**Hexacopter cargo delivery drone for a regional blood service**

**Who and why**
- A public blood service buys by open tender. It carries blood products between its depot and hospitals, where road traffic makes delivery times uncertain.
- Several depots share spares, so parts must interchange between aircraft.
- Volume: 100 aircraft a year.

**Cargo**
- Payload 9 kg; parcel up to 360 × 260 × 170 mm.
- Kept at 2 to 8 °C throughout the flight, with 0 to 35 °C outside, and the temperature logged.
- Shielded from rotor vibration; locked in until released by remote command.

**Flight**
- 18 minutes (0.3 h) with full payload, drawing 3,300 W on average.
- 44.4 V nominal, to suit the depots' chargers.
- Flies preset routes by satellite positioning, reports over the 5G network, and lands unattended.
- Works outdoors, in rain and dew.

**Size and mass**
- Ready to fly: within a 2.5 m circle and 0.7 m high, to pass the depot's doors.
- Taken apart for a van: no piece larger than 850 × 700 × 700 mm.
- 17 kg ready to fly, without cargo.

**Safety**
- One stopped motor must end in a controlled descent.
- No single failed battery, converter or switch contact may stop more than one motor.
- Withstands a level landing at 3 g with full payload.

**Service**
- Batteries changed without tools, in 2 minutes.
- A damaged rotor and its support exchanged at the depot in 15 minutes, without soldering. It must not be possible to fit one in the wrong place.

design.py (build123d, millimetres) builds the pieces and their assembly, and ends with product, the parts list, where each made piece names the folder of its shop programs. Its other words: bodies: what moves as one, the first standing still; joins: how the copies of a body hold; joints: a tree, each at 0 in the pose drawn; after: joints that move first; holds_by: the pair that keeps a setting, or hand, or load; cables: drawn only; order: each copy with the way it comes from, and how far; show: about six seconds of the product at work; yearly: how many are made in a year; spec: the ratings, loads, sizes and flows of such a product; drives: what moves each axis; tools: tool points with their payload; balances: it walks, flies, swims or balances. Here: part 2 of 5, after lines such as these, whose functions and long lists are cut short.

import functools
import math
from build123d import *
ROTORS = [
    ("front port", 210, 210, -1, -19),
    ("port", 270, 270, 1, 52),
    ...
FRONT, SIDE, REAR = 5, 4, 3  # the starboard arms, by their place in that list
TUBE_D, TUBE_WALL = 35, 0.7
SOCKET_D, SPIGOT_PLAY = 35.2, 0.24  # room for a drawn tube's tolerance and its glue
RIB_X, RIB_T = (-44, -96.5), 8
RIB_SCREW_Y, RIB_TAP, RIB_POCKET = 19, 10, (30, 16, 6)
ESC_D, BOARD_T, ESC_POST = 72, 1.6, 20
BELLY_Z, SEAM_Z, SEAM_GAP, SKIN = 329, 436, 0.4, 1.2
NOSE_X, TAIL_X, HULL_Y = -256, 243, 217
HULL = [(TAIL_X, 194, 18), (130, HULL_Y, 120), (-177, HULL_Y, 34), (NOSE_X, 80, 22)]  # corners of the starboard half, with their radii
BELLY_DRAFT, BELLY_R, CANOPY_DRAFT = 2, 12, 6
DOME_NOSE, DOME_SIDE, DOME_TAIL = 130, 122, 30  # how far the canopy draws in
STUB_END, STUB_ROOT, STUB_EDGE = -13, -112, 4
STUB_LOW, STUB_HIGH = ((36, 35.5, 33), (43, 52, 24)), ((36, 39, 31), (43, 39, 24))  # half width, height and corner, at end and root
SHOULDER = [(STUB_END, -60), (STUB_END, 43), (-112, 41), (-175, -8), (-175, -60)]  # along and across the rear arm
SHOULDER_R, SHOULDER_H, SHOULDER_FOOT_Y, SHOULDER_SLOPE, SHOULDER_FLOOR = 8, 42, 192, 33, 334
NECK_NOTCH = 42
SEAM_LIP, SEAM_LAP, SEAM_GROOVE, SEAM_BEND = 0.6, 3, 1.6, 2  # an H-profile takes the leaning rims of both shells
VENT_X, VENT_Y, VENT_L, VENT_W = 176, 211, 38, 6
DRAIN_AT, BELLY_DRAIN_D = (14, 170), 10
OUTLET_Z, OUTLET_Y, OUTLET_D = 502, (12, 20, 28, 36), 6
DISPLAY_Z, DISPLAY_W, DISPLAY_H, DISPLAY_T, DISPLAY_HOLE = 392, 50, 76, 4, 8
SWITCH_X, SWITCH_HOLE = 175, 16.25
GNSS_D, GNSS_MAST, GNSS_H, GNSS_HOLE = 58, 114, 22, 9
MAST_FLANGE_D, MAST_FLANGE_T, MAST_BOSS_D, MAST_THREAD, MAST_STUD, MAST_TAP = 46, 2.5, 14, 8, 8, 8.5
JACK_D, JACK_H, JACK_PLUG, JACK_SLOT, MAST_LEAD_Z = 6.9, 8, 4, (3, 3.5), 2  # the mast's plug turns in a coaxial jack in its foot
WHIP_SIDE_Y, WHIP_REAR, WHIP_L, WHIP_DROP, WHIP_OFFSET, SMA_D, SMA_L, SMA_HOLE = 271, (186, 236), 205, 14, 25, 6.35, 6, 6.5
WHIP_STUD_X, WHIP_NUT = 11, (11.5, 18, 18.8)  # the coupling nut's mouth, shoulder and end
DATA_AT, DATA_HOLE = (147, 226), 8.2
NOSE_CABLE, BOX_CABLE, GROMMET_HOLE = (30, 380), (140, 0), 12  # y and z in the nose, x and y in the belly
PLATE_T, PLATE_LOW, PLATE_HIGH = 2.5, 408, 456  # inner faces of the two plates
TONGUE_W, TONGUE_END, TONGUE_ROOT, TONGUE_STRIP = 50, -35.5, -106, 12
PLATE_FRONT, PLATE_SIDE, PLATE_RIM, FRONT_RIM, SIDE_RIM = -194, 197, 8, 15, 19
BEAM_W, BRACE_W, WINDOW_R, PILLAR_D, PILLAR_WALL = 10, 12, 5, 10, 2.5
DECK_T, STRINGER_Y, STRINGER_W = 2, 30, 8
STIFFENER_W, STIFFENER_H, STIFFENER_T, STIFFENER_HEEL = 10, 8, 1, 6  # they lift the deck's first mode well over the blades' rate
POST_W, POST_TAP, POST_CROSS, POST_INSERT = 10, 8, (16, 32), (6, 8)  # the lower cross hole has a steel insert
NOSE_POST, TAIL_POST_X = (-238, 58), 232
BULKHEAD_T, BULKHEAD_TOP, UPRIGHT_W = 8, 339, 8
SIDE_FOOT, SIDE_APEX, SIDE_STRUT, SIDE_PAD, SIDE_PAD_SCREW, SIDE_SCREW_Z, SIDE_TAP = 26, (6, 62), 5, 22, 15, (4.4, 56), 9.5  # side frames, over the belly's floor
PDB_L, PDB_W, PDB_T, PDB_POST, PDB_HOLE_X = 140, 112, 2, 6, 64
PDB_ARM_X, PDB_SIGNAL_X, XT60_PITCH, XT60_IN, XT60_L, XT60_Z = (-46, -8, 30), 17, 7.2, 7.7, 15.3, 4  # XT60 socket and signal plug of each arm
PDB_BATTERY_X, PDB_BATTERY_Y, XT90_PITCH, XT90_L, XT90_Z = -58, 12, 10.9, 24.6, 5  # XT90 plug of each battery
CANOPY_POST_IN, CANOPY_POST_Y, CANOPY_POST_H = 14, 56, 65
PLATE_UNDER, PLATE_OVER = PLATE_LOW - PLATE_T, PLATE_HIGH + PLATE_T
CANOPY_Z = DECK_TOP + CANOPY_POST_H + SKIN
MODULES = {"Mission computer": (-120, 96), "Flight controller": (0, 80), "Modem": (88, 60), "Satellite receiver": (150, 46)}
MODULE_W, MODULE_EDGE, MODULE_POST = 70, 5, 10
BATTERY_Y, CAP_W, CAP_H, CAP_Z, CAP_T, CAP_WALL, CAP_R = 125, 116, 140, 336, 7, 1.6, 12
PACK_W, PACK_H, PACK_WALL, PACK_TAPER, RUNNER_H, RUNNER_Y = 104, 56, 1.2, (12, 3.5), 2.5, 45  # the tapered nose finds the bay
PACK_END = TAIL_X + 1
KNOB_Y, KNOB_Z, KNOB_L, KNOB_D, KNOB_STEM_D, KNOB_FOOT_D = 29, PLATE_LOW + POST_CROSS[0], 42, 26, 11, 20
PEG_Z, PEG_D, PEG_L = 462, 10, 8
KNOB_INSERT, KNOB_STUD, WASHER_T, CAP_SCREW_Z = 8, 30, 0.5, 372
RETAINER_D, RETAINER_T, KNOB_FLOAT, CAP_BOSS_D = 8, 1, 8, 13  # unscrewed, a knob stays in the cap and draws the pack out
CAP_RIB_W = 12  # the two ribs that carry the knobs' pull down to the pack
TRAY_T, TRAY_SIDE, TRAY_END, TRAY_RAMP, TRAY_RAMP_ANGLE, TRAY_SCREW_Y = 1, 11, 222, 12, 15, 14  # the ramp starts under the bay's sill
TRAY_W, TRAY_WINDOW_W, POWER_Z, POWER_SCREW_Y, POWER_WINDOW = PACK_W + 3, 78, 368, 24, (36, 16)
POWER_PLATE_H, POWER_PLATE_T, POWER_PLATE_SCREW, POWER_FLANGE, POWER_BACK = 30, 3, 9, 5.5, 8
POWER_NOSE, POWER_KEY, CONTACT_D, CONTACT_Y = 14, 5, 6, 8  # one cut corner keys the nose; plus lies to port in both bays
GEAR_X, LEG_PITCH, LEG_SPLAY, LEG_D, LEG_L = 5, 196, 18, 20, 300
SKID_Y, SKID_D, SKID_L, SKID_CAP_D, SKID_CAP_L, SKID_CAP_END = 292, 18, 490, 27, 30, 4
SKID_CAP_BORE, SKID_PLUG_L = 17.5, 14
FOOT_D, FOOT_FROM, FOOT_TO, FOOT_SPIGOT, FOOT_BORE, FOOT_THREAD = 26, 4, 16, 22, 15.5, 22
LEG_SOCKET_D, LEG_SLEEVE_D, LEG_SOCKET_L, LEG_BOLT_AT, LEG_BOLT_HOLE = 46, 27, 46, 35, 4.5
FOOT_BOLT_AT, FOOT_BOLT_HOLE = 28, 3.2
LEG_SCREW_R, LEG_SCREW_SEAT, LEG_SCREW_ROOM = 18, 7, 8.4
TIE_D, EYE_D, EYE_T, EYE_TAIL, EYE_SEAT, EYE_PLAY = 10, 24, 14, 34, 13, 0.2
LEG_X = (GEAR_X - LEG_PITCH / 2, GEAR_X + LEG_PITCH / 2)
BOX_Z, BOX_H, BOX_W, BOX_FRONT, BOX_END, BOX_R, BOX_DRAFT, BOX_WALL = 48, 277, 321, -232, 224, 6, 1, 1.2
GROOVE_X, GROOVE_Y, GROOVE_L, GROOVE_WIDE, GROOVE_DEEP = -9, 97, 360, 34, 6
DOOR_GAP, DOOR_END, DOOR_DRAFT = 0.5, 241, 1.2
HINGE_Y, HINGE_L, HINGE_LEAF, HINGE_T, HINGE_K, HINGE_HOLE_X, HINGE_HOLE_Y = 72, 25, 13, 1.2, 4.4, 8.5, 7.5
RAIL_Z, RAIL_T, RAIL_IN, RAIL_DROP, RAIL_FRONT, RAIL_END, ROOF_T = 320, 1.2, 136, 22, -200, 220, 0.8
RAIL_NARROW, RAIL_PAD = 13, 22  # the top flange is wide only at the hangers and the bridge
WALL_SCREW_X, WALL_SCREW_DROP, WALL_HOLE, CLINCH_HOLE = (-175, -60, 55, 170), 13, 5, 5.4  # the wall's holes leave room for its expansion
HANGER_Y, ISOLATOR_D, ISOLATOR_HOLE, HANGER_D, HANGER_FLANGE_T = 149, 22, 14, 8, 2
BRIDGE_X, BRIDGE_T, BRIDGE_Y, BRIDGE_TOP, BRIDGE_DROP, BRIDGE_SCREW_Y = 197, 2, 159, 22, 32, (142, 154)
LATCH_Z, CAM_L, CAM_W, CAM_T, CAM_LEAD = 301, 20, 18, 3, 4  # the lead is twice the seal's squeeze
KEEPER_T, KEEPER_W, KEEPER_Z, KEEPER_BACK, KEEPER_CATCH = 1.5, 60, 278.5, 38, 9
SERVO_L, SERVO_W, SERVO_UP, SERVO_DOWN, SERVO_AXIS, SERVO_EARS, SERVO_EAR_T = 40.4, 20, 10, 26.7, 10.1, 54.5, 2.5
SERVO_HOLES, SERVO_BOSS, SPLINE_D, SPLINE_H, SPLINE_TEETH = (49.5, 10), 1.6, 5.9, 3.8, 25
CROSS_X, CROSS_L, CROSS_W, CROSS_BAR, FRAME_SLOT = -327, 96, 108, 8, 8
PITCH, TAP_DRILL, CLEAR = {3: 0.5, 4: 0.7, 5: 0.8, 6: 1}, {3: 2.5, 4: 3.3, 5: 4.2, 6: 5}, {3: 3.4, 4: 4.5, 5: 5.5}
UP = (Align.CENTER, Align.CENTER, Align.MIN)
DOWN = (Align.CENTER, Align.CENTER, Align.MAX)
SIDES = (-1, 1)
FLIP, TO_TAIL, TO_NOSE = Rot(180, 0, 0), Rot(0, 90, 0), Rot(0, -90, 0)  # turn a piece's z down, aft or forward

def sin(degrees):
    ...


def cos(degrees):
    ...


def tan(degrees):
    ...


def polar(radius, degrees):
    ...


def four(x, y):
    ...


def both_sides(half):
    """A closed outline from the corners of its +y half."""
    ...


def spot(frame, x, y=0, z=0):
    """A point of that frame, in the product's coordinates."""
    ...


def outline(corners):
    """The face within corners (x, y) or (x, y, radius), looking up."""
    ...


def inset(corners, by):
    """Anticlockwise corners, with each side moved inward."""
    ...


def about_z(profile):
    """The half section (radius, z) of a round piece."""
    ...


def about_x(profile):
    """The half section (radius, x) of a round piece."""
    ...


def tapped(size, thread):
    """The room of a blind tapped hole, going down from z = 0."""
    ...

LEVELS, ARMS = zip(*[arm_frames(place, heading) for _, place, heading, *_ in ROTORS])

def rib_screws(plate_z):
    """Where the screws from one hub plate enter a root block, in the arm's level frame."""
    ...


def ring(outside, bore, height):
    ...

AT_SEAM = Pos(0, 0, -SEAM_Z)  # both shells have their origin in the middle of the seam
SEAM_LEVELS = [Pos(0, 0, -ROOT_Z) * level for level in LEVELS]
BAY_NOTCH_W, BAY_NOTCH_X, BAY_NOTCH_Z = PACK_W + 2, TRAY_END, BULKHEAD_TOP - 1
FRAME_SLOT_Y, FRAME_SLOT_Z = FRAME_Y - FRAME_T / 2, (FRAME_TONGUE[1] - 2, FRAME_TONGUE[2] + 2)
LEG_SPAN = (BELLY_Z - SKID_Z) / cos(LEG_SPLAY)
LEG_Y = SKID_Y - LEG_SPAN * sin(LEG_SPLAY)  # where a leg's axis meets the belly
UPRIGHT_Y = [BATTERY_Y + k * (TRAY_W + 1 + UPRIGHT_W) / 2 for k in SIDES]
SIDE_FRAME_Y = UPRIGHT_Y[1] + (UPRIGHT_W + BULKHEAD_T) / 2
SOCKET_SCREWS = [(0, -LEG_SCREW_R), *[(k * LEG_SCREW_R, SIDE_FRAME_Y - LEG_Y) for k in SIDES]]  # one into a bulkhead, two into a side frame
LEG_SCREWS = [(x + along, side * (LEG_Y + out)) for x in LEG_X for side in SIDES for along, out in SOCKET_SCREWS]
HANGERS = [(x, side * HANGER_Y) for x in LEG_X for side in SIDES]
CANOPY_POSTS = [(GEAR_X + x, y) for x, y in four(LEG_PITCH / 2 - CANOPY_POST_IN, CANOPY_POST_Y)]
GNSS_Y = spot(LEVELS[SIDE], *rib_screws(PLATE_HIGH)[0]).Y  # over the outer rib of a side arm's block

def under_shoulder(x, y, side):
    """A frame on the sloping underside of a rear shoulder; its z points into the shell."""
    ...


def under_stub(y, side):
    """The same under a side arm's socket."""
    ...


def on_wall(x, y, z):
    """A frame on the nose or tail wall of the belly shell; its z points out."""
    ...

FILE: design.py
WHIP_SEATS = [*[under_stub(WHIP_SIDE_Y, side) for side in SIDES], *[under_shoulder(*WHIP_REAR, side) * Rot(0, 0, 180) for side in SIDES]]
DATA_SEATS = [under_shoulder(*DATA_AT, side) for side in SIDES]
DISPLAY_SEAT, NOSE_CABLE_SEAT = on_wall(TAIL_X, 0, DISPLAY_Z), on_wall(NOSE_X, *NOSE_CABLE)
GNSS_SEATS = [Pos(0, side * GNSS_Y, SEAM_Z + STUB_HIGH[0][1]) for side in SIDES]
# Holes of the shells: frame on the outer face with z pointing out, and diameter
BELLY_HOLES = [*[(seat * Rot(180, 0, 0), SMA_HOLE) for seat in WHIP_SEATS], *[(seat * Rot(180, 0, 0), DATA_HOLE) for seat in DATA_SEATS],
               (DISPLAY_SEAT, DISPLAY_HOLE), (NOSE_CABLE_SEAT, GROMMET_HOLE)]
FLOOR_HOLES = {CLEAR[4]: LEG_SCREWS, BELLY_DRAIN_D: [*HANGERS, *[(DRAIN_AT[0], side * DRAIN_AT[1]) for side in SIDES]], GROMMET_HOLE: [BOX_CABLE]}
CANOPY_HOLES = [*[(seat, GNSS_HOLE) for seat in GNSS_SEATS], *[(Pos(x, y, CANOPY_Z), CLEAR[4]) for x, y in CANOPY_POSTS], (Pos(SWITCH_X, 0, CANOPY_Z), SWITCH_HOLE)]
OUTLETS = [Pos(TAIL_X - DOME_TAIL / 2, side * y, OUTLET_Z) * Rot(0, 90, 0) for side in SIDES for y in OUTLET_Y]


def stub(sizes, draft, up, wall):
    """Half of an arm's socket, above (up = 1) or below the seam, in the arm's level frame."""
    sections, end = [], [a + (b - a) * wall / (STUB_END - STUB_ROOT) for a, b in zip(*sizes)]
    for x, lean, (half, high, corner) in zip((STUB_END - wall, STUB_ROOT), (draft, 0), (end, sizes[1])):
        half, high = half - wall, (high - wall) / cos(lean)
        shape = outline([(-half, 0), (half, 0), *[(side * (half - high * tan(BELLY_DRAFT)), up * high, corner - wall) for side in (1, -1)]])
        sections.append(Pos(x, 0, 0) * Rot(0, -up * lean, 0) * (Plane.YZ * shape))
    with BuildPart() as socket:
        loft(sections, ruled=True)
        fillet(socket.faces().sort_by(Axis.X)[-1].edges().filter_by(lambda e: abs(e.center().Z) > 0.1), STUB_EDGE - wall)
    return socket.part


def shoulder(height, draft, wall):
    """Half of the starboard rear shoulder; below the seam its underside slopes."""
    with BuildPart() as wing:
        extrude(SEAM_LEVELS[REAR] * outline(inset(SHOULDER, wall)), height - math.copysign(wall, height), taper=draft)
        if height < 0:
            split(bisect_by=Plane(AT_SEAM * under_shoulder(0, SHOULDER_FOOT_Y, 1)).offset(wall))
        fillet(wing.edges().filter_by(lambda e: abs(e.center().Z) > 0.1), SHOULDER_R - wall)
    return wing.part


@functools.cache
def belly_hull(wall):
    with BuildPart() as hull:
        extrude(outline(inset(both_sides(HULL), wall)), BELLY_Z + wall - SEAM_Z, taper=BELLY_DRAFT)
        fillet(hull.faces().sort_by(Axis.Z)[0].edges(), BELLY_R - wall)
    return hull.part


def dome(wall):
    """The canopy's crown: the plan of the hull, drawn in along a quarter ellipse."""
    sections, steps, last = [], 9, 86
    for k in range(steps):
        turn = last * k / (steps - 1)
        high, drawn = (CANOPY_Z - SEAM_Z) * sin(turn) / sin(last), 1 - cos(turn)
        lean = high * tan(BELLY_DRAFT)
        nose, tail, across = NOSE_X + DOME_NOSE * drawn + lean, TAIL_X - DOME_TAIL * drawn - lean, 1 - (DOME_SIDE * drawn + lean) / HULL_Y
        plan = [(nose + (x - NOSE_X) * (tail - nose) / (TAIL_X - NOSE_X), y * across, r) for x, y, r in both_sides(HULL)]
        sections.append(Pos(0, 0, high - wall * sin(turn) / sin(last)) * outline(inset(plan, wall * cos(turn))))
    with BuildPart() as crown:
        loft(sections)
    return crown.part


def shell_body(main, socket, wing):
    with BuildPart() as body:
        add(main)
        with Locations(*[SEAM_LEVELS[k] for k, rotor in enumerate(ROTORS) if "rear" not in rotor[0]]):
            add(socket)
        add([wing, wing.mirror(Plane.XZ)])
    return body.part


@functools.cache
def belly_body(wall):
    """The belly as a solid, or with a wall the room in it."""
    return shell_body(belly_hull(wall), stub(STUB_LOW, BELLY_DRAFT / 2, -1, wall), shoulder(SHOULDER_FLOOR - SEAM_Z, BELLY_DRAFT, wall))


@functools.cache
def canopy_body(wall):
    return shell_body(dome(wall), stub(STUB_HIGH, CANOPY_DRAFT, 1, wall), shoulder(SHOULDER_H, CANOPY_DRAFT, wall))


def rim_notches(which):
    """What is cut from the rim of the belly (0) or the canopy (1): centre frame, length through the wall, width, and the height where it ends."""
    return [*[(level * Pos(STUB_END, 0, 0), 16, NECK_NOTCH, (2 * which - 1) * (NECK_NOTCH / 2 + which)) for level in SEAM_LEVELS],
            *[(Pos(TAIL_X, side * BATTERY_Y, 0), 2 * (TAIL_X - BAY_NOTCH_X), BAY_NOTCH_W, BAY_NOTCH_Z - SEAM_Z) for side in SIDES if which == 0],
            *[(Pos(NOSE_X, side * FRAME_SLOT_Y, 0), 16, FRAME_SLOT, FRAME_SLOT_Z[which] - SEAM_Z) for side in SIDES]]


def notch_cutters(which):
    return [frame * Solid.make_box(long, wide, 2 * abs(end), Plane((-long / 2, -wide / 2, -abs(end)))) for frame, long, wide, end in rim_notches(which)]


def make_belly_shell():
    with BuildPart() as shell:
        add(belly_body(0))
        add(belly_body(SKIN), mode=Mode.SUBTRACT)
        add(notch_cutters(0), mode=Mode.SUBTRACT)
        add([AT_SEAM * frame * Solid.make_cylinder(d / 2, 8, Plane((0, 0, -4))) for frame, d in BELLY_HOLES], mode=Mode.SUBTRACT)
        with BuildSketch(Plane.XY.offset(BELLY_Z - SEAM_Z)):
            for d, places in FLOOR_HOLES.items():
                with Locations(*places):
                    Circle(d / 2)
            with Locations(*[(VENT_X, side * VENT_Y) for side in SIDES]):
                SlotOverall(VENT_L, VENT_W)
        extrude(amount=BELLY_R + VENT_W, mode=Mode.SUBTRACT)
    return shell.part


def make_canopy():
    with BuildPart() as shell:
        add(canopy_body(0))
        add(canopy_body(SKIN), mode=Mode.SUBTRACT)
        split(bisect_by=Plane.XY.offset(SEAM_GAP))
        add(notch_cutters(1), mode=Mode.SUBTRACT)
        add([AT_SEAM * frame * Solid.make_cylinder(d / 2, 8, Plane((0, 0, -4))) for frame, d in CANOPY_HOLES], mode=Mode.SUBTRACT)
        add([AT_SEAM * frame * Solid.make_cylinder(OUTLET_D / 2, DOME_TAIL / 2) for frame in OUTLETS], mode=Mode.SUBTRACT)
    return shell.part


def seam_plan(wall):
    """The fuselage's outline at the seam, moved inward by wall."""
    socket = outline(inset(both_sides([(STUB_END, STUB_LOW[0][0], STUB_EDGE), (STUB_ROOT, STUB_LOW[1][0])]), wall))
    wing = SEAM_LEVELS[REAR] * outline(inset([(*corner, SHOULDER_R) for corner in SHOULDER], wall))
    with BuildSketch() as plan:
        add([outline(inset(both_sides(HULL), wall)), wing, FLIP * -wing, *[level * socket for level, rotor in zip(SEAM_LEVELS, ROTORS) if "rear" not in rotor[0]]])
    return plan.face()


@functools.cache
def seam_runs():
    """The seal between the notches of the starboard half, from tail to nose; turned over, a run fits the port half."""
    wide = offset(seam_plan(0), SEAM_BEND)  # the outer lip rounds the inside corners
    section, groove = (offset(wide, lip - SEAM_BEND) - seam_plan(SEAM_GROOVE + lip) for lip in (SEAM_LIP, 0))
    with BuildPart() as seal:
        extrude(section, SEAM_LAP, both=True)
        for side in SIDES:
            extrude(Pos(0, 0, side * SEAM_GAP / 2) * groove, SEAM_LAP, dir=(0, 0, side), mode=Mode.SUBTRACT)
        add(notch_cutters(0), mode=Mode.SUBTRACT)
    return sorted([run for run in seal.solids() if run.center().Y > -1], key=lambda run: math.atan2(abs(run.center().Y), run.center().X))


def make_seam_seal(run):
    return seam_runs()[run]


# ---------------------------------------------------------------- hub frame

TAIL_POSTS = [(TAIL_POST_X, side * BATTERY_Y + k * KNOB_Y) for side in SIDES for k in SIDES]
NOSE_POSTS = [(NOSE_POST[0], side * NOSE_POST[1]) for side in SIDES]
UPRIGHTS = [(x, side * y) for x in LEG_X for side in SIDES for y in UPRIGHT_Y]
PDB_HOLES = four(PDB_HOLE_X, STRINGER_Y)
TRAY_SCREWS = [(x, side * BATTERY_Y + k * TRAY_SCREW_Y) for side in SIDES for x in LEG_X for k in SIDES]


def module_holes(name):
    return four(MODULES[name][1] / 2 - MODULE_EDGE, STRINGER_Y)


def module_posts(*names):
    return [(MODULES[name][0] + x, y) for name in names for x, y in module_holes(name)]


def block_screws(plate_z):
    return [tuple(spot(level, *p))[:2] for level in LEVELS for p in rib_screws(plate_z)]


def bar(start, end, width):
    along = Vector(end) - Vector(start)
    across = Vector(0, 0, 1).cross(along).normalized() * (width / 2)
    return outline([tuple(p)[:2] for p in (Vector(start) - across, Vector(end) - across, Vector(end) + across, Vector(start) + across)])


def with_round_corners(face, radius):
    return outline([(*tuple(edge @ 0)[:2], radius) for edge in face.outer_wire().order_edges()])


def hub_plate_plan(m4_holes, board_holes=()):
    """A ring through the six tongues, two beams over the bulkheads, and braces from the front and side arms to the inner pillars.
    The middle is open, for the distribution board; a tab reaches from a beam to each of its holes."""
    def on(arm, x, side=0):
        return tuple(spot(LEVELS[arm], x, side * TONGUE_W / 2))[:2]

    (front, rear), inner, side_y = LEG_X, UPRIGHT_Y[0], spot(LEVELS[SIDE], 0).Y
    tail = [(TAIL_POST_X + BRACE_W / 2, BATTERY_Y + k * (KNOB_Y + BRACE_W / 2)) for k in SIDES]
    shoulder_edge = [(front, PLATE_SIDE), on(FRONT, RIB_X[1] + RIB_T, -1)]
    edge = [(rear + BEAM_W / 2, inner - BEAM_W / 2), *tail, on(REAR, TONGUE_END, -1), on(REAR, TONGUE_END, 1), on(REAR, TONGUE_ROOT, 1), (rear - BRACE_W, PLATE_SIDE),
            on(SIDE, PLATE_SIDE - side_y, -1), on(SIDE, TONGUE_END, -1), on(SIDE, TONGUE_END, 1), on(SIDE, PLATE_SIDE - side_y, 1), *shoulder_edge,
            on(FRONT, TONGUE_END, -1), on(FRONT, TONGUE_END, 1), on(FRONT, TONGUE_END - 2 * PLATE_RIM, 1), (NOSE_POST[0] - PLATE_RIM, NOSE_POST[1] + PLATE_RIM),
            (NOSE_POST[0] - PLATE_RIM, NOSE_POST[1] - BRACE_W), (PLATE_FRONT, inner + PLATE_RIM)]
    rim, strip = PLATE_SIDE - SIDE_RIM / 2, 1 - TONGUE_STRIP / TONGUE_W
    bars = [bar(*shoulder_edge, 2 * FRONT_RIM), bar(*tail, 2 * BRACE_W), bar(*[(PLATE_FRONT + FRONT_RIM / 2, y) for y in (0, on(FRONT, RIB_X[1], strip)[1])], FRONT_RIM),
            bar((front, rim), (on(REAR, RIB_X[1], -1)[0], rim), SIDE_RIM), bar(on(FRONT, RIB_X[1], strip), (front, inner), BRACE_W),
            *[bar((x, 0), (x, PLATE_SIDE), BEAM_W) for x in LEG_X], *[bar((GEAR_X + k * SIDE_PAD, rim), (x, inner), BRACE_W) for k, x in zip(SIDES, LEG_X)],
            *[bar(on(arm, RIB_X[1], k * strip), on(arm, TONGUE_END, k * strip), TONGUE_STRIP) for arm in (FRONT, SIDE, REAR) for k in SIDES],
            *[bar(on(arm, TONGUE_ROOT, shift), on(arm, RIB_X[1] + RIB_T, shift), TONGUE_W) for arm, shift in ((FRONT, strip - 1), (SIDE, 0), (REAR, 1 - strip))],
            *[bar((LEG_X[x > 0], y), (x - math.copysign(STRINGER_W / 2 + 1, x), y), STRINGER_W) for x, y in board_holes if y > 0]]
    with BuildSketch() as open_area:
        add(outline(inset(both_sides(edge), PLATE_RIM)))
        add([*bars, *[-face.mirror(Plane.XZ) for face in bars]], mode=Mode.SUBTRACT)
    with BuildSketch() as plan:
        add(outline([(x, y, WINDOW_R) for x, y in both_sides(edge)]))
        add([with_round_corners(face, WINDOW_R) for face in open_area.faces() if face.area > 300], mode=Mode.SUBTRACT)
        with Locations(*UPRIGHTS, *m4_holes):
            Circle(CLEAR[4] / 2, mode=Mode.SUBTRACT)
        with Locations(*TAIL_POSTS, *NOSE_POSTS, *board_holes):
            Circle(CLEAR[3] / 2, mode=Mode.SUBTRACT)
    return plan.face()


SIDE_PAD_SCREWS = [(GEAR_X + x, y) for x, y in four(SIDE_PAD_SCREW, SIDE_FRAME_Y)]
LOWER_PLATE, UPPER_PLATE = (block_screws(PLATE_LOW) + SIDE_PAD_SCREWS, PDB_HOLES), (block_screws(PLATE_HIGH),)
DECK_STANDOFFS = module_posts(*MODULES) + CANOPY_POSTS


def make_lower_hub_plate():
    with BuildPart() as plate:
        extrude(hub_plate_plan(*LOWER_PLATE), PLATE_T)
    return plate.part


def make_upper_hub_plate():
    with BuildPart() as plate:
        extrude(hub_plate_plan(*UPPER_PLATE), PLATE_T)
    return plate.part


STRINGER_HOLES = sorted({x for x, y in module_posts(*MODULES)})
STIFFENER_ENDS = STRINGER_HOLES[0] - MODULE_EDGE, STRINGER_HOLES[-1] + MODULE_EDGE


def avionics_deck_plan():
    """A ladder under the inner pillars' bolts; it lifts off with all that stands on it."""
    first, *_, last = STRINGER_HOLES
    with BuildSketch() as plan:
        with Locations(*[((first + last) / 2, side * STRINGER_Y) for side in SIDES]):
            SlotCenterToCenter(last - first, STRINGER_W)
        with Locations(*[(x, 0) for x in LEG_X]):
            SlotCenterToCenter(2 * UPRIGHT_Y[0], BEAM_W - 1, rotation=90)
        with Locations(*[(GEAR_X + x, y) for x, y in four((LEG_PITCH - CANOPY_POST_IN) / 2, CANOPY_POST_Y)]):
            SlotCenterToCenter(CANOPY_POST_IN, STRINGER_W)
        with Locations(*DECK_STANDOFFS):
            Circle(CLEAR[3] / 2, mode=Mode.SUBTRACT)
        with Locations(*[(x, y) for x, y in UPRIGHTS if abs(y) < BATTERY_Y]):
            Circle(CLEAR[4] / 2, mode=Mode.SUBTRACT)
    return plan.face()


def make_avionics_deck():
    with BuildPart() as deck:
        extrude(avionics_deck_plan(), DECK_T)
    return deck.part


def make_deck_stiffener():
    """An angle along a stringer, clamped by the standoffs; its heel lies on the x axis."""
    t = STIFFENER_T
    with BuildPart() as angle:
        with BuildSketch(Plane.YZ.offset(STIFFENER_ENDS[0])):
            Polygon((0, 0), (STIFFENER_W, 0), (STIFFENER_W, t), (t, t), (t, STIFFENER_H), (0, STIFFENER_H), align=None)
        extrude(amount=STIFFENER_ENDS[1] - STIFFENER_ENDS[0])
        with Locations(*[(x, STIFFENER_HEEL) for x in STRINGER_HOLES]):
            Hole(CLEAR[3] / 2)
    return angle.part


POST_H = PLATE_HIGH - PLATE_LOW


def make_frame_post():
    with BuildPart() as post:
        Box(POST_W, POST_W, POST_H, align=UP)
        with Locations(Pos(0, 0, POST_H), Rot(180, 0, 0)):
            add(tapped(3, POST_TAP), mode=Mode.SUBTRACT)
        for z, size in zip(POST_CROSS, (POST_INSERT[0], 4)):
            with Locations(Pos(0, 0, z) * Rot(0, 90, 0)):
                Hole(size / 2)
    return post.part


def make_hub_pillar():
    """Stands over an upright and carries shear from plate to plate."""
    return ring(PILLAR_D, PILLAR_D - 2 * PILLAR_WALL, POST_H)


MAST_FOOT_H = GNSS_SEATS[0].position.Z - SKIN - PLATE_OVER
MAST_FOOT_OUTSIDE = [(MAST_BOSS_D / 2, MAST_FOOT_H), (MAST_BOSS_D / 2, MAST_FLANGE_T, 0.5), (MAST_FLANGE_D / 2, MAST_FLANGE_T), (MAST_FLANGE_D / 2, 0)]


def make_mast_foot():
    """Takes a satellite antenna's mast down to a root block; the canopy lies between the two."""
    with BuildPart() as foot:
        core, thread_end = (MAST_THREAD - 1) / 2, MAST_FOOT_H - MAST_TAP
        revolve(about_z([*MAST_FOOT_OUTSIDE, (core, 0), (core, thread_end), (MAST_THREAD / 2, thread_end), (MAST_THREAD / 2, MAST_FOOT_H)]), Axis.Z)
        with GridLocations(2 * RIB_SCREW_Y, 0, 2, 1):
            Hole(CLEAR[4] / 2)
        # the jack and its lead are laid in from below
        Box(JACK_SLOT[0], MAST_FLANGE_D, JACK_SLOT[1], align=(Align.CENTER, Align.MAX, Align.MIN), mode=Mode.SUBTRACT)
    return foot.part


def make_mast_jack():
    """A coaxial elbow, crimped on its lead."""
    with BuildPart() as jack:
        Cylinder(JACK_D / 2, JACK_H, align=UP)
        with Locations(Pos(0, 0, MAST_LEAD_Z) * Rot(90, 0, 0)):
            Cylinder(JACK_SLOT[0] / 2 - 0.1, MAST_BOSS_D / 2 + 3, align=UP)
        with Locations((0, 0, JACK_H)):
            CounterSinkHole(JACK_PLUG / 2 + 0.02, JACK_PLUG / 2 + 0.7, JACK_PLUG, 90)
    return jack.part


FLOOR_Z = BELLY_Z + SKIN
FRAME_H, FRAME_BAR = PLATE_UNDER - FLOOR_Z, BULKHEAD_TOP - FLOOR_Z  # of bulkheads and side frames


def bulkhead_plan():
    """A comb across the belly, in y and the height over its floor: two uprights beside each battery carry the lower hub plate."""
    inner, outer = [(y - UPRIGHT_W / 2, y + UPRIGHT_W / 2) for y in UPRIGHT_Y]
    half = [(outer[1], 0), (outer[1], FRAME_H), (outer[0], FRAME_H), (outer[0], FRAME_BAR, 1), (inner[1], FRAME_BAR, 1), (inner[1], FRAME_H), (inner[0], FRAME_H), (inner[0], FRAME_BAR, 12)]
    return outline([*half, *[(-y, *rest) for y, *rest in reversed(half)]])


POWER_PLATE_SCREWS = [(side * y, POWER_Z + k * POWER_PLATE_SCREW) for side in SIDES for y in UPRIGHT_Y for k in SIDES]


def make_bulkhead():
    with BuildPart() as bulkhead:
        extrude(Plane.YZ.offset(-BULKHEAD_T / 2) * bulkhead_plan(), BULKHEAD_T)
        with Locations(*[(0, side * y, FRAME_H) for side in SIDES for y in UPRIGHT_Y]):
            add(tapped(4, RIB_TAP), mode=Mode.SUBTRACT)
        with Locations(*[Pos(0, side * (SIDE_FRAME_Y - BULKHEAD_T / 2), z) * Rot(-90 * side, 0, 0) for side in SIDES for z in SIDE_SCREW_Z]):
            add(tapped(4, SIDE_TAP), mode=Mode.SUBTRACT)
        for size, places in ((4, LEG_SCREWS + HANGERS), (3, TRAY_SCREWS)):
            with Locations(*[(0, y) for x, y in places if x == LEG_X[0]]):
                Hole(size / 2, FRAME_BAR)
        with Locations(*[Pos(0, y, z - FLOOR_Z) * TO_TAIL for y, z in POWER_PLATE_SCREWS]):
            Hole(3 / 2)
    return bulkhead.part


def side_frame_plan():
    """Along the belly, from the middle of the landing gear: a trestle over each leg, and braces up to the side arm's block."""
    leg, (apex, high) = LEG_PITCH / 2, SIDE_APEX
    half = [(SIDE_PAD - 3, FRAME_H - FRAME_BAR, 1), (leg - SIDE_FOOT, 0, 2), (leg + SIDE_FOOT, 0, 1), (leg + SIDE_FOOT, FRAME_BAR), (leg + apex, high, 3), (leg - apex, high, 3),
            (leg - SIDE_FOOT, FRAME_BAR - 1, 1.5), (SIDE_PAD, FRAME_H - FRAME_BAR + 3, 2), (SIDE_PAD, FRAME_H)]
    foot, neck = SIDE_FOOT - SIDE_STRUT, SIDE_SCREW_Z[1] - apex
    lean = (SIDE_FOOT - apex) * (neck - FRAME_BAR) / (high - FRAME_BAR)
    with BuildSketch() as plan:
        add(outline([*half, *[(-x, *rest) for x, *rest in reversed(half)]]))
        with GridLocations(LEG_PITCH, 0, 2, 1):
            add(outline([(-foot, FRAME_BAR, 1), (foot, FRAME_BAR, 1), (foot - lean, neck, 4), (lean - foot, neck, 4)]), mode=Mode.SUBTRACT)
    return plan.face()


SIDE_FRAME_TAPS = [(k * LEG_PITCH / 2 + j * LEG_SCREW_R, 0) for k in SIDES for j in SIDES], [(k * SIDE_PAD_SCREW, FRAME_H - FRAME_BAR) for k in SIDES]


def make_side_frame():
    with BuildPart() as frame:
        extrude(Plane.XZ * side_frame_plan(), BULKHEAD_T / 2, both=True)
        with Locations(*[Pos(k * LEG_PITCH / 2, 0, z) * Rot(90, 0, 0) for k in SIDES for z in SIDE_SCREW_Z]):
            Hole(CLEAR[4] / 2)
        with Locations(*[(x, 0, z) for places in SIDE_FRAME_TAPS for x, z in places]):
            Cylinder(4 / 2, FRAME_BAR, align=UP, mode=Mode.SUBTRACT)
    return frame.part


PDB_R, PDB_PAD_Y = 4, PDB_W / 2 - XT60_IN
# plus and minus of each arm, and of each battery
PDB_ARM_PADS = [[(x + pole * side * XT60_PITCH / 2, side * PDB_PAD_Y) for pole in SIDES] for side in SIDES for x in PDB_ARM_X]
PDB_BATTERY_PADS = [[(PDB_BATTERY_X, side * PDB_BATTERY_Y - pole * XT90_PITCH / 2) for pole in SIDES] for side in SIDES]


def make_distribution_board():
    with BuildPart() as board:
        with BuildSketch():
            RectangleRounded(PDB_L, PDB_W, PDB_R)
            with Locations(*PDB_HOLES):
                Circle(3.2 / 2, mode=Mode.SUBTRACT)
        extrude(amount=PDB_T)
    return board.part


def module(name, blocks, fins=None):
    """A bought board or cased unit: its base with four holes, and on it blocks (x, y, length, width, height)."""
    with BuildPart() as unit:
        with BuildSketch():
            RectangleRounded(MODULES[name][1], MODULE_W, 3)
            with Locations(*module_holes(name)):
                Circle(3.2 / 2, mode=Mode.SUBTRACT)
        extrude(amount=BOARD_T)
        for x, y, long, wide, high in blocks:
            with BuildSketch(Plane.XY.offset(BOARD_T)):
                with Locations((x, y)):
                    RectangleRounded(long, wide, min(long, wide) / 10)
            extrude(amount=high)
        if fins:
            x, y, long, wide, high = blocks[0]
            with Locations((x, y, BOARD_T + high)), GridLocations(0, wide / fins, 1, fins - 1):
                Box(long, 0.6 * wide / fins, 0.6 * high, align=DOWN, mode=Mode.SUBTRACT)
    return unit.part


def make_flight_controller():
    return module("Flight controller", [(0, 0, 78, 48, 14), (0, 0, 40, 40, 28)])


def make_mission_computer():
    return module("Mission computer", [(-4, 0, 62, 48, 22), (39, -12, 16, 16, 13), (39, 10, 16, 16, 8)], fins=8)


def make_modem():
    return module("Modem", [(0, 0, 50, 32, 11), (0, -26, 28, 8, 7), (0, 26, 28, 8, 7)], fins=6)


def make_satellite_receiver():
    return module("Satellite receiver", [(0, 0, 32, 36, 4), (0, -28, 8, 8, 7), (0, 28, 8, 8, 7)])


def make_status_display():
    with BuildPart() as display:
        with BuildSketch():
            RectangleRounded(DISPLAY_H, DISPLAY_W, 4)
        extrude(amount=DISPLAY_T)
        with Locations((0, 0, DISPLAY_T)):
            Box(DISPLAY_H - 10, DISPLAY_W - 8, 1, mode=Mode.SUBTRACT)
        Cylinder(DISPLAY_HOLE / 2 - 0.2, 4, align=DOWN)
    return display.part


def make_arming_switch():
    with BuildPart() as switch:
        revolve(about_z([(0, 2.3), (6, 2.3), (6, 2), (9, 2, 1), (9, 0), (8, 0), (8, -15), (7, -15), (7, -26), (0, -26)]), Axis.Z)
        with Locations((0, 0, -26)):
            Box(8, 8, 7, align=DOWN)
    return switch.part


def make_satellite_antenna():
    """Its threaded stud ends in a coaxial plug."""
    top, stud, plug = GNSS_MAST + GNSS_H, MAST_THREAD / 2, -MAST_STUD - JACK_PLUG
    with BuildPart() as antenna:
        revolve(about_z([(0, plug), (JACK_PLUG / 2, plug), (JACK_PLUG / 2, -MAST_STUD), (stud, -MAST_STUD), (stud, 0), (7, 0), (7, 8), (5, 12), (5, GNSS_MAST - 10), (9, GNSS_MAST),
                         (GNSS_D / 2, GNSS_MAST, 3), (GNSS_D / 2, top, 14), (0, top)]), Axis.Z)
    return antenna.part


def make_antenna_base():
    """SMA bulkhead elbow, crimped on its lead: its stud goes up through the skin, and the whip's nut screws on along x."""
    with BuildPart() as base:
        revolve(about_z([(0, 6), (SMA_D / 2, 6), (SMA_D / 2, 0), (6, 0), (6, -2), (11, -4), (11, -7), (8, -7), (8, -WHIP_DROP - 7, 2), (0, -WHIP_DROP - 7)]), Axis.Z)
        with BuildSketch(Plane.YZ.offset(4)):
            with Locations((0, -WHIP_DROP)):
                RegularPolygon(6.5, 6)
        extrude(amount=WHIP_STUD_X - 4)
        with Locations(Pos(WHIP_STUD_X, 0, -WHIP_DROP) * TO_TAIL):
            Cylinder(SMA_D / 2, SMA_L, align=UP)
    return base.part

def make_whip_antenna():
    with BuildPart() as whip:
        revolve(about_z([(0, 6), (6, 6, 3), (6, -30), (4.5, -45), (2.5, -WHIP_L, 2), (0, -WHIP_L)]), Axis.Z)
        Box(12, 8, 8)
        face, shoulder = WHIP_STUD_X + SMA_L - WHIP_OFFSET, WHIP_NUT[1] - WHIP_OFFSET
        revolve(about_x([(0, face), (2.8, face), (2.8, shoulder), (2, shoulder), (2, 0), (0, 0)]), Axis.X)
    return whip.part


def make_whip_nut():
    """Turns on the whip's neck, so that the whip itself need not."""
    mouth, shoulder, end = (x - WHIP_OFFSET for x in WHIP_NUT)
    with BuildPart() as nut:
        with BuildSketch(Plane.YZ.offset(mouth)):
            RegularPolygon(6.5, 6)
        extrude(amount=end - mouth)
        revolve(about_x([(0, mouth), (SMA_D / 2, mouth), (SMA_D / 2, shoulder), (2.05, shoulder), (2.05, end), (0, end)]), Axis.X, mode=Mode.SUBTRACT)
    return nut.part


def make_data_socket():
    with BuildPart() as socket:
        revolve(about_z([(0, 8), (4, 8), (4, 0), (7, 0), (7, -3), (6, -3), (6, -12, 1.5), (0, -12)]), Axis.Z)
    return socket.part


def make_grommet(d, panel, lap):
    hole, lip, bore = d / 2, d / 2 + lap, d / 2 - 2
    with BuildPart() as grommet:
        revolve(about_z([(bore, 2, 0.4), (lip, 2, 0.4 * lap), (lip, 0, 0.4 * lap), (hole, 0), (hole, -panel), (hole + 0.8, -panel), (hole - 0.4, -panel - 2.5), (bore, -panel - 2.5, 0.4)]), Axis.Z)
    return grommet.part


# ---------------------------------------------------------------- batteries

PACK_Z = BULKHEAD_TOP + TRAY_T
TRAY_FRONT = LEG_X[0] - BULKHEAD_T / 2  # also the back of the socket's plate
PACK_FRONT, RAMP_W, RAMP_X = TRAY_FRONT + POWER_FLANGE + 0.5, TRAY_W - 6, TRAY_END + 2


def tray_windows():
    ends = [LEG_X[0] + BULKHEAD_T, GEAR_X - BULKHEAD_T / 2, GEAR_X + BULKHEAD_T / 2, LEG_X[1] - BULKHEAD_T, LEG_X[1] + BULKHEAD_T, TRAY_END - 12]
    return [outline(both_sides([(end, TRAY_WINDOW_W / 2, 8), (start, TRAY_WINDOW_W / 2, 8)])) for start, end in zip(ends[::2], ends[1::2])]


def make_battery_tray():
    half, t = TRAY_W / 2, TRAY_T
    with BuildPart() as tray:
        side = [(half, 0, 2 * t), (half, TRAY_SIDE), (half - t, TRAY_SIDE), (half - t, t, t)]
        extrude(Plane.YZ.offset(TRAY_FRONT) * outline([*side, *[(-y, *rest) for y, *rest in reversed(side)]]), TRAY_END - TRAY_FRONT)
        x, z = polar(TRAY_RAMP, -TRAY_RAMP_ANGLE)
        ramp = [(TRAY_END, 0), (RAMP_X, 0, t), (RAMP_X + x, z), (RAMP_X + x + t * sin(TRAY_RAMP_ANGLE), z + t * cos(TRAY_RAMP_ANGLE)), (RAMP_X + t * tan(TRAY_RAMP_ANGLE / 2), t, 2 * t), (TRAY_END, t)]
        extrude(Plane.XZ * outline(ramp), RAMP_W / 2, both=True)
        extrude(tray_windows(), t, mode=Mode.SUBTRACT)
        with Locations(*[(x, k * TRAY_SCREW_Y) for x in LEG_X for k in SIDES]):
            Hole(CLEAR[3] / 2, 2 * t)
    return tray.part


def socket_plate_plan():
    """Spans the two uprights in front of a battery, and takes the push of its contacts."""
    span = UPRIGHT_Y[1] - UPRIGHT_Y[0]
    with BuildSketch() as plan:
        RectangleRounded(span + UPRIGHT_W - 0.5, POWER_PLATE_H, 2)
        RectangleRounded(*POWER_WINDOW, 3, mode=Mode.SUBTRACT)
        with GridLocations(span / 2 + POWER_SCREW_Y, 0, 2, 1):
            SlotOverall(span / 2 - POWER_SCREW_Y - 2 * POWER_FLANGE, POWER_WINDOW[1], mode=Mode.SUBTRACT)
        with Locations(*four(span / 2, POWER_PLATE_SCREW), *[(k * POWER_SCREW_Y, 0) for k in SIDES]):
            Circle(CLEAR[3] / 2, mode=Mode.SUBTRACT)
    return plan.face()


def make_socket_plate():
    with BuildPart() as plate:
        extrude(Plane.YZ.offset(-POWER_PLATE_T) * socket_plate_plan(), POWER_PLATE_T)
    return plate.part


def power_nose(play):
    """The section of the socket's nose, or with play of the pocket for it. The cut corner is on the side of plus."""
    y, z = (size / 2 - 0.5 + play for size in POWER_WINDOW)
    return Plane.YZ * outline([(y, -z, 3), (y, z, 3), (POWER_KEY - y, z), (-y, z - POWER_KEY), (-y, -z, 3)])


NOSE_TIP = PACK_FRONT - TRAY_FRONT + POWER_NOSE  # from the socket's plate


def make_battery_socket():
    with BuildPart() as socket:
        with BuildSketch(Plane.YZ):
            RectangleRounded(2 * POWER_SCREW_Y + 10, POWER_WINDOW[1] + 8, 3)
            with GridLocations(2 * POWER_SCREW_Y, 0, 2, 1):
                Circle(3 / 2, mode=Mode.SUBTRACT)
        extrude(amount=POWER_FLANGE)
        extrude(Pos(-POWER_BACK, 0, 0) * power_nose(0), POWER_BACK + NOSE_TIP, dir=(1, 0, 0))
        chamfer(socket.faces().sort_by(Axis.X)[-1].edges(), 1.5)
        with Locations(*[Pos(-POWER_BACK, k * CONTACT_Y, 0) * TO_NOSE for k in SIDES]):
            CounterBoreHole(CONTACT_D / 2 + 0.2, CONTACT_D / 2 + 1, POWER_BACK + NOSE_TIP - 2)
    return socket.part


def make_battery_contact():
    """A sleeve that lies 2 deep in the nose, out of a finger's reach."""
    long = POWER_BACK + NOSE_TIP - 2
    with BuildPart() as contact:
        Cylinder(CONTACT_D / 2 + 1, long, align=UP)
        with Locations((0, 0, long)):
            Hole(CONTACT_D / 2, POWER_NOSE - 2)
    return contact.part


PACK_L, PACK_NOSE, PACK_BACK, PACK_PIN_X = PACK_END - PACK_FRONT, POWER_NOSE + 3, 11, 2.5
CELL_L, CELL_W, CELL_H, CELL_X = 140, 100, 48, 30


def make_battery_pin():
    with BuildPart() as pin:
        Cylinder(CONTACT_D / 2, PACK_NOSE - PACK_PIN_X, align=UP)
        chamfer(pin.edges().sort_by(Axis.Z)[0], 1)
    return pin.part


def make_battery_case():
    (taper, narrower), high, middle = PACK_TAPER, PACK_H - RUNNER_H, (PACK_H + RUNNER_H) / 2
    screws = [Pos(PACK_L, k * KNOB_Y, CAP_SCREW_Z - PACK_Z) * TO_TAIL for k in SIDES]
    with BuildPart() as case:
        for x, less in ((0, 2 * narrower), (taper, 0), (PACK_L, 0)):
            with BuildSketch(Plane.YZ.offset(x)):
                with Locations((0, middle)):
                    RectangleRounded(PACK_W - less, high - less, 3)
        loft(ruled=True)
        runner = Plane.XZ * outline([(taper, RUNNER_H), (2 * taper, 0), (PACK_L, 0), (PACK_L, RUNNER_H)])
        extrude([Pos(0, k * RUNNER_Y, 0) * runner for k in SIDES], 4, both=True)
        with BuildSketch(Plane.YZ.offset(PACK_NOSE)):
            with Locations((0, middle)):
                RectangleRounded(PACK_W - 2 * PACK_WALL, high - 2 * PACK_WALL, 3 - PACK_WALL)
        extrude(amount=PACK_L - PACK_NOSE - 3 * PACK_WALL, mode=Mode.SUBTRACT)
        extrude(Pos(0, 0, POWER_Z - PACK_Z) * power_nose(0.3), POWER_NOSE + 0.5, dir=(1, 0, 0), mode=Mode.SUBTRACT)
        with Locations(*[Pos(0, k * CONTACT_Y, POWER_Z - PACK_Z) * TO_NOSE for k in SIDES]):
            Hole(CONTACT_D / 2, PACK_NOSE + 1)
        with Locations(*screws):
            Cylinder(5, PACK_BACK, align=DOWN)
            Hole(4 / 2, PACK_BACK - 1)
    return case.part


def make_cell_stack():
    """Six pouch cells, one on the other."""
    with BuildPart() as stack:
        Box(CELL_L, CELL_W, CELL_H, align=(Align.MIN, Align.CENTER, Align.MIN))
        with Locations(*[(CELL_L / 2, k * CELL_W / 2, CELL_H * n / 6) for k in SIDES for n in range(1, 6)]):
            Box(CELL_L, 5, 1.2, mode=Mode.SUBTRACT)
    return stack.part


def make_battery_monitor():
    with BuildPart() as board:
        Box(BOARD_T, PACK_W - 10, PACK_H - 10, align=UP)
        with Locations((BOARD_T, 0, PACK_H / 2 - 5)), GridLocations(0, 18, 1, 4):
            Box(4, 12, 30)
    return board.part


CAP_REACH = PACK_END - TAIL_POST_X - POST_W / 2


def make_battery_cap():
    """The pack's ribbed end cap, lying on its inner face: x is down on the aircraft, from the knobs."""
    middle = KNOB_Z - CAP_Z - CAP_H / 2
    screws, pegs = [[(KNOB_Z - z, k * KNOB_Y) for k in SIDES] for z in (CAP_SCREW_Z, PEG_Z)]
    with BuildPart() as cap:
        with BuildSketch():
            with Locations((middle, 0)):
                RectangleRounded(CAP_H, CAP_W, CAP_R)
        extrude(amount=CAP_T)
        with BuildSketch(Plane.XY.offset(CAP_WALL)):
            with Locations((middle, 0)):
                RectangleRounded(CAP_H - 2 * CAP_WALL, CAP_W - 2 * CAP_WALL, CAP_R - CAP_WALL)
            Rectangle(CAP_WALL, CAP_W, mode=Mode.SUBTRACT)
            with GridLocations(0, 2 * KNOB_Y, 1, 2):
                Rectangle(2 * CAP_H, CAP_WALL, mode=Mode.SUBTRACT)
                Rectangle(CAP_H, CAP_RIB_W, align=(Align.MIN, Align.CENTER), mode=Mode.SUBTRACT)
                Circle(KNOB_FOOT_D / 2 - 2, mode=Mode.SUBTRACT)
            with Locations(*pegs):
                Circle(PEG_D / 2, mode=Mode.SUBTRACT)
        extrude(amount=CAP_T, mode=Mode.SUBTRACT)
        with Locations(*[(x, y, CAP_T) for x, y in pegs]):
            add(Solid.revolve(about_z([(0, 0), (PEG_D / 2 - 2, 0), (PEG_D / 2 - 2, PEG_L / 2), (PEG_D / 2, PEG_L / 2), (PEG_D / 2, PEG_L, 2), (0, PEG_L)]), 360, Axis.Z))
        with GridLocations(0, 2 * KNOB_Y, 1, 2):
            Cylinder(CAP_BOSS_D / 2, CAP_REACH, align=DOWN)  # stands on a tail post
            with Locations(Pos(0, 0, -CAP_REACH) * FLIP):
                CounterBoreHole(CLEAR[4] / 2, RETAINER_D / 2 + 0.3, WASHER_T + RETAINER_T + KNOB_FLOAT)
        with Locations(*screws):
            Hole(CLEAR[4] / 2)
    return cap.part


KNOB_PROFILE = [(0, KNOB_L), (KNOB_D / 2, KNOB_L, 8), (KNOB_D / 2, KNOB_L - 15), (KNOB_STEM_D / 2, KNOB_L - 22), (KNOB_STEM_D / 2, 10), (KNOB_FOOT_D / 2, 4), (KNOB_FOOT_D / 2, 0)]


def make_battery_knob():
    """A thumb screw: its stud sits in a heat-set insert and locks the pack to a tail post."""
    with BuildPart() as knob:
        revolve(about_z([*KNOB_PROFILE, (5 / 2, 0), (5 / 2, KNOB_INSERT + 1.5), (0, KNOB_INSERT + 3)]), Axis.Z)
    return knob.part


# ---------------------------------------------------------------- landing gear

LEG_SEAT = LEG_SPAN - FOOT_TO - LEG_L  # from the belly to the leg's upper end
LEG_AXIS = Rot(LEG_SPLAY, 0, 0)  # in a starboard socket; z runs up the leg
LEG_SOCKETS = [Pos(x, side * LEG_Y, BELLY_Z) * Rot(0, 0, 90 - 90 * side) for x in LEG_X for side in SIDES]
LEGS = [socket * LEG_AXIS for socket in LEG_SOCKETS]
LEG_FLAT = LEG_SLEEVE_D / 2 - 0.5


def make_leg_socket():
    with BuildPart() as socket:
        with BuildSketch(Plane.XY.offset(BELLY_R / 2)):
            Circle(LEG_SOCKET_D / 2)
        extrude(amount=-BELLY_R / 2 - 9)
        loft([socket.faces().sort_by(Axis.Z)[0], LEG_AXIS * Pos(0, 0, -26) * Face(Wire.make_circle(LEG_SLEEVE_D / 2))])
        with Locations(LEG_AXIS * Pos(0, 0, -26)):
            Cylinder(LEG_SLEEVE_D / 2, LEG_SOCKET_L - 26, align=DOWN)
        add(Pos(-GEAR_X, -LEG_Y, SEAM_Z - BELLY_Z) * belly_hull(0), mode=Mode.SUBTRACT)
        with Locations(LEG_AXIS * Pos(0, 0, -LEG_SEAT)):
            Cylinder(LEG_D / 2 + 0.2, LEG_SOCKET_L, align=DOWN, mode=Mode.SUBTRACT)
        with Locations(LEG_AXIS * Pos(0, 0, -LEG_BOLT_AT) * Rot(90, 0, 0)):
            Cylinder(LEG_BOLT_HOLE / 2, LEG_SOCKET_D, mode=Mode.SUBTRACT)
        with Locations(*[LEG_AXIS * Pos(0, k * LEG_FLAT, -LEG_BOLT_AT) * Rot(-90 * k, 0, 0) for k in SIDES]):
            Cylinder(5, 2, align=UP, mode=Mode.SUBTRACT)
        with Locations(*[(x, y, -LEG_SCREW_SEAT) for x, y in SOCKET_SCREWS]):
            Hole(CLEAR[4] / 2)
            Cylinder(LEG_SCREW_ROOM / 2, LEG_SOCKET_L, align=DOWN, mode=Mode.SUBTRACT)
    return socket.part


def tube(d, length):
    return ring(d, d - 2 * TUBE_WALL, length)


LEG_HOLE_Z = LEG_L + LEG_SEAT - LEG_BOLT_AT


def make_leg():
    with BuildPart() as leg:
        add(tube(LEG_D, LEG_L))
        with Locations(Pos(0, 0, LEG_HOLE_Z) * Rot(90, 0, 0)):
            Hole(LEG_BOLT_HOLE / 2)
        with Locations(Pos(0, 0, FOOT_BOLT_AT - FOOT_TO) * Rot(90, 0, 0)):
            Hole(FOOT_BOLT_HOLE / 2)
    return leg.part


FOOT_R, FOOT_TOP = (LEG_D - SPIGOT_PLAY) / 2 - TUBE_WALL, FOOT_TO + FOOT_SPIGOT
FOOT_OUTSIDE = [(FOOT_R - 0.8, FOOT_TOP), (FOOT_R, FOOT_TOP - 0.8), (FOOT_R, FOOT_TO), (LEG_D / 2, FOOT_TO), (FOOT_D / 2, FOOT_FROM + 2), (FOOT_D / 2, FOOT_FROM)]


def make_leg_foot():
    """A saddle on the skid, whose axis is x."""
    with BuildPart() as foot:
        revolve(about_z([*FOOT_OUTSIDE, (4 / 2, FOOT_FROM), (4 / 2, FOOT_THREAD), (FOOT_BORE / 2, FOOT_THREAD), (FOOT_BORE / 2, FOOT_TOP)]), Axis.Z)
        Cylinder(SKID_D / 2, 2 * FOOT_D, rotation=(0, 90, 0), mode=Mode.SUBTRACT)
        with Locations(Pos(0, 0, FOOT_BOLT_AT) * Rot(90, 0, 0)):
            Hole(FOOT_BOLT_HOLE / 2)
    return foot.part


def make_skid():
    with BuildPart() as skid:
        with BuildSketch(Plane.YZ):
            Circle(SKID_D / 2)
            Circle(SKID_D / 2 - TUBE_WALL, mode=Mode.SUBTRACT)
        extrude(amount=SKID_L / 2, both=True)
        with GridLocations(LEG_PITCH, 0, 2, 1):
            Hole(CLEAR[4] / 2)
    return skid.part


SKID_PLUG_D = SKID_D - 2 * TUBE_WALL - SPIGOT_PLAY


def make_skid_plug():
    """Keeps the skid round under a leg's screw."""
    with BuildPart() as plug:
        with BuildSketch(Plane.YZ):
            Circle(SKID_PLUG_D / 2)
        extrude(amount=SKID_PLUG_L / 2, both=True)
        chamfer(plug.edges().filter_by(GeomType.CIRCLE), 1)
        Hole(CLEAR[4] / 2)
    return plug.part


def make_skid_cap():
    r, depth = SKID_CAP_D / 2, SKID_CAP_L - SKID_CAP_END
    with BuildPart() as cap:
        revolve(about_x([(0, SKID_CAP_END), (r, SKID_CAP_END, 4), (r, -depth, 2), (SKID_CAP_BORE / 2, -depth), (SKID_CAP_BORE / 2, 0), (0, 0)]), Axis.X)
        for x in (-5, -12, -19):
            revolve(about_x([(r - 1.2, x), (r + 1, x + 1.8), (r + 1, x - 1.8)]), Axis.X, mode=Mode.SUBTRACT)
    return cap.part


TIE_L = 2 * (SKID_Y - EYE_SEAT)


def make_cross_tie():
    return tube(TIE_D, TIE_L)


def tie_eye_plan():
    with BuildSketch() as plan:
        Circle(EYE_D / 2)
        Rectangle(EYE_TAIL, EYE_T, align=(Align.MIN, Align.CENTER))
        fillet(plan.vertices().filter_by(lambda v: 1 < v.X < EYE_D / 2 and abs(v.Y) > 1), 5)
    return plan.face()


def make_tie_eye():
    with BuildPart() as eye:
        extrude(tie_eye_plan(), EYE_T / 2, both=True)
        Hole((SKID_D + EYE_PLAY) / 2)
        with BuildSketch(Plane.YZ.offset(EYE_SEAT)):
            Circle((TIE_D + EYE_PLAY) / 2)
        extrude(amount=EYE_TAIL, mode=Mode.SUBTRACT)
    return eye.part


# ---------------------------------------------------------------- cargo box

HINGE_X, HINGE_Z = BOX_END + DOOR_GAP / 2, BOX_Z - HINGE_K / 2 - 0.1
BOX_SCREWS, DOOR_SCREWS = [[(HINGE_X + leaf * HINGE_HOLE_X, side * HINGE_Y + k * HINGE_HOLE_Y) for side in SIDES for k in SIDES] for leaf in SIDES]
DOOR_INSIDE = DOOR_END - BOX_WALL
BRIDGE_SCREWS = [(BRIDGE_X - BRIDGE_TOP / 2 - 2, side * y) for side in SIDES for y in BRIDGE_SCREW_Y]
SERVO = Plane((BRIDGE_X, 0, LATCH_Z), x_dir=(0, 1, 0), z_dir=(1, 0, 0)).location
SERVO_MIDDLE = SERVO_AXIS - SERVO_L / 2
SERVO_SCREWS = [(SERVO_MIDDLE + x, y) for x, y in four(SERVO_HOLES[0] / 2, SERVO_HOLES[1] / 2)]
SPLINE_TOP = SERVO_UP + SERVO_BOSS + SPLINE_H
KEEPER_X = BRIDGE_X + SPLINE_TOP - CAM_T - 0.2  # the face that the cam holds
KEEPER_LIP = LATCH_Z - CAM_L + KEEPER_CATCH - KEEPER_Z


def box_half_width(z):
    return BOX_W / 2 + (z - BOX_Z) * tan(BOX_DRAFT)


def wall_screws(side):
    """Frames on the outer face of a side wall, with z pointing out."""
    z = RAIL_Z - WALL_SCREW_DROP
    return [Pos(x, side * box_half_width(z), z) * Rot(-side * (90 + BOX_DRAFT), 0, 0) for x in WALL_SCREW_X]


GROOVE_R = (GROOVE_WIDE**2 / 4 + GROOVE_DEEP**2) / (2 * GROOVE_DEEP)


def groove(wall):
    """One of the stiffening grooves in the floor: a trough of round section with round ends."""
    straight, r = (GROOVE_L - GROOVE_WIDE) / 2, GROOVE_R + wall
    with BuildPart() as trough:
        with BuildSketch(Plane.XY.offset(GROOVE_DEEP - GROOVE_R)):
            SlotCenterToCenter(2 * straight, 2 * r)
            split(bisect_by=Plane.XZ)
        revolve(axis=Axis((0, 0, GROOVE_DEEP - GROOVE_R), (1, 0, 0)))
    return trough.part


def box_body(wall, end, height):
    """The box as a solid from its floor up, or with a wall the room in it."""
    with BuildPart() as body:
        extrude(Pos(0, 0, wall) * outline(inset(both_sides([(end, BOX_W / 2), (BOX_FRONT, BOX_W / 2)]), wall)), height - wall, taper=-BOX_DRAFT)
        fillet(body.edges().filter_by(lambda e: e.center().Z < height - 1), BOX_R - wall)
        with Locations(*[(GROOVE_X, side * GROOVE_Y) for side in SIDES]):
            add(groove(wall), mode=Mode.SUBTRACT)
    return body.part


def make_box_shell():
    with BuildPart() as shell:
        add(box_body(0, DOOR_END, BOX_H))
        add(box_body(BOX_WALL, DOOR_END, BOX_H + 1), mode=Mode.SUBTRACT)
        split(bisect_by=Plane.YZ.offset(BOX_END), keep=Keep.BOTTOM)
        with Locations(*BOX_SCREWS):
            Hole(CLEAR[3] / 2, 2 * BOX_WALL)
        with Locations(*[Pos(0, 0, -BOX_Z) * seat for side in SIDES for seat in wall_screws(side)]):
            Cylinder(WALL_HOLE / 2, 4 * BOX_WALL, mode=Mode.SUBTRACT)
    return shell.part


DOOR_DEPTH = DOOR_END - BOX_END - DOOR_GAP


def door_body(wall):
    """The door as a solid, from its rim along x."""
    corners = [(side * box_half_width(BOX_Z + z), z, BOX_R + 1) for side, z in ((-1, 0), (1, 0), (1, BOX_H), (-1, BOX_H))]
    with BuildPart() as body:
        extrude(Plane.YZ * outline(inset(corners, wall)), DOOR_DEPTH - wall, taper=DOOR_DRAFT)
        fillet(body.faces().sort_by(Axis.X)[-1].edges(), BOX_R - 1.5 - wall)
    return body.part


def make_box_door():
    with BuildPart() as door:
        add(door_body(0))
        add(door_body(BOX_WALL), mode=Mode.SUBTRACT)
        with Locations(*[(x - BOX_END - DOOR_GAP, y) for x, y in DOOR_SCREWS]):
            Hole(CLEAR[3] / 2, 2 * BOX_WALL)
    return door.part


def box_roof_plan():
    half, front = box_half_width(RAIL_Z) - BOX_WALL - 0.1, BOX_FRONT - (RAIL_Z - BOX_Z) * tan(BOX_DRAFT) + BOX_WALL + 0.1
    with BuildSketch() as plan:
        add(outline(both_sides([(BOX_END - 1, half, 2), (front, half, BOX_R)])))
        for d, places in ((ISOLATOR_D + 2, HANGERS), (CLEAR[3], BRIDGE_SCREWS), (GROMMET_HOLE, [BOX_CABLE])):
            with Locations(*places):
                Circle(d / 2, mode=Mode.SUBTRACT)
    return plan.face()


def make_box_roof():
    with BuildPart() as roof:
        extrude(box_roof_plan(), ROOF_T)
    return roof.part


RAIL_Y = box_half_width(RAIL_Z) - BOX_WALL  # the rail's heel


def rail_edge():
    """The inner edge of the starboard rail's top flange, from front to rear."""
    narrow, ramp = RAIL_Y - RAIL_NARROW, RAIL_NARROW / 2
    pads = [[(x - RAIL_PAD - ramp, narrow, 4), (x - RAIL_PAD + ramp, RAIL_IN, 4), (x + RAIL_PAD - ramp, RAIL_IN, 4), (x + RAIL_PAD + ramp, narrow, 4)] for x in (*LEG_X, BRIDGE_X - ramp)]
    return [(RAIL_FRONT, narrow), *pads[0], *pads[1], *pads[2][:2], (RAIL_END, RAIL_IN)]


def make_cargo_rail(side):
    """An angle to which the box's wall is screwed; its top lies at z = 0."""
    t, lean = RAIL_T, tan(BOX_DRAFT)
    section = [(RAIL_IN, 0), (RAIL_IN, -t), (RAIL_Y - t - t * lean, -t, t), (RAIL_Y - t - RAIL_DROP * lean, -RAIL_DROP), (RAIL_Y - RAIL_DROP * lean, -RAIL_DROP), (RAIL_Y, 0, 2 * t)]
    with BuildPart() as rail:
        extrude(Plane.YZ.offset(RAIL_FRONT) * outline([(side * y, *rest) for y, *rest in section]), RAIL_END - RAIL_FRONT)
        extrude(outline([(x, side * y, *rest) for x, y, *rest in (*rail_edge(), (RAIL_END, 0), (RAIL_FRONT, 0))]), -t, mode=Mode.SUBTRACT)
        for d, places in ((ISOLATOR_HOLE, HANGERS), (CLEAR[3], BRIDGE_SCREWS)):
            with Locations(*[(x, y) for x, y in places if y * side > 0]):
                Hole(d / 2, 2 * t)
        with Locations(*[Pos(0, 0, -RAIL_Z) * seat for seat in wall_screws(side)]):
            Hole(CLINCH_HOLE / 2, BOX_WALL + 2 * t)
    return rail.part


ISOLATOR_H = BELLY_Z - RAIL_Z
HANGER_L = FLOOR_Z - (RAIL_Z - RAIL_T - ISOLATOR_H)


def make_isolator():
    with BuildPart() as isolator:
        revolve(about_z([(HANGER_D / 2, -RAIL_T / 2), (ISOLATOR_HOLE / 2, -RAIL_T / 2), (ISOLATOR_HOLE / 2, 0), (ISOLATOR_D / 2, 0),
                         (ISOLATOR_D / 2 - 1, ISOLATOR_H, 2), (HANGER_D / 2, ISOLATOR_H)]), Axis.Z)
    return isolator.part


HANGER_OUTSIDE = [(HANGER_D / 2 - 0.5, HANGER_L), (HANGER_D / 2, HANGER_L - 0.5), (HANGER_D / 2, 0), (ISOLATOR_D / 2, 0), (ISOLATOR_D / 2, -HANGER_FLANGE_T)]
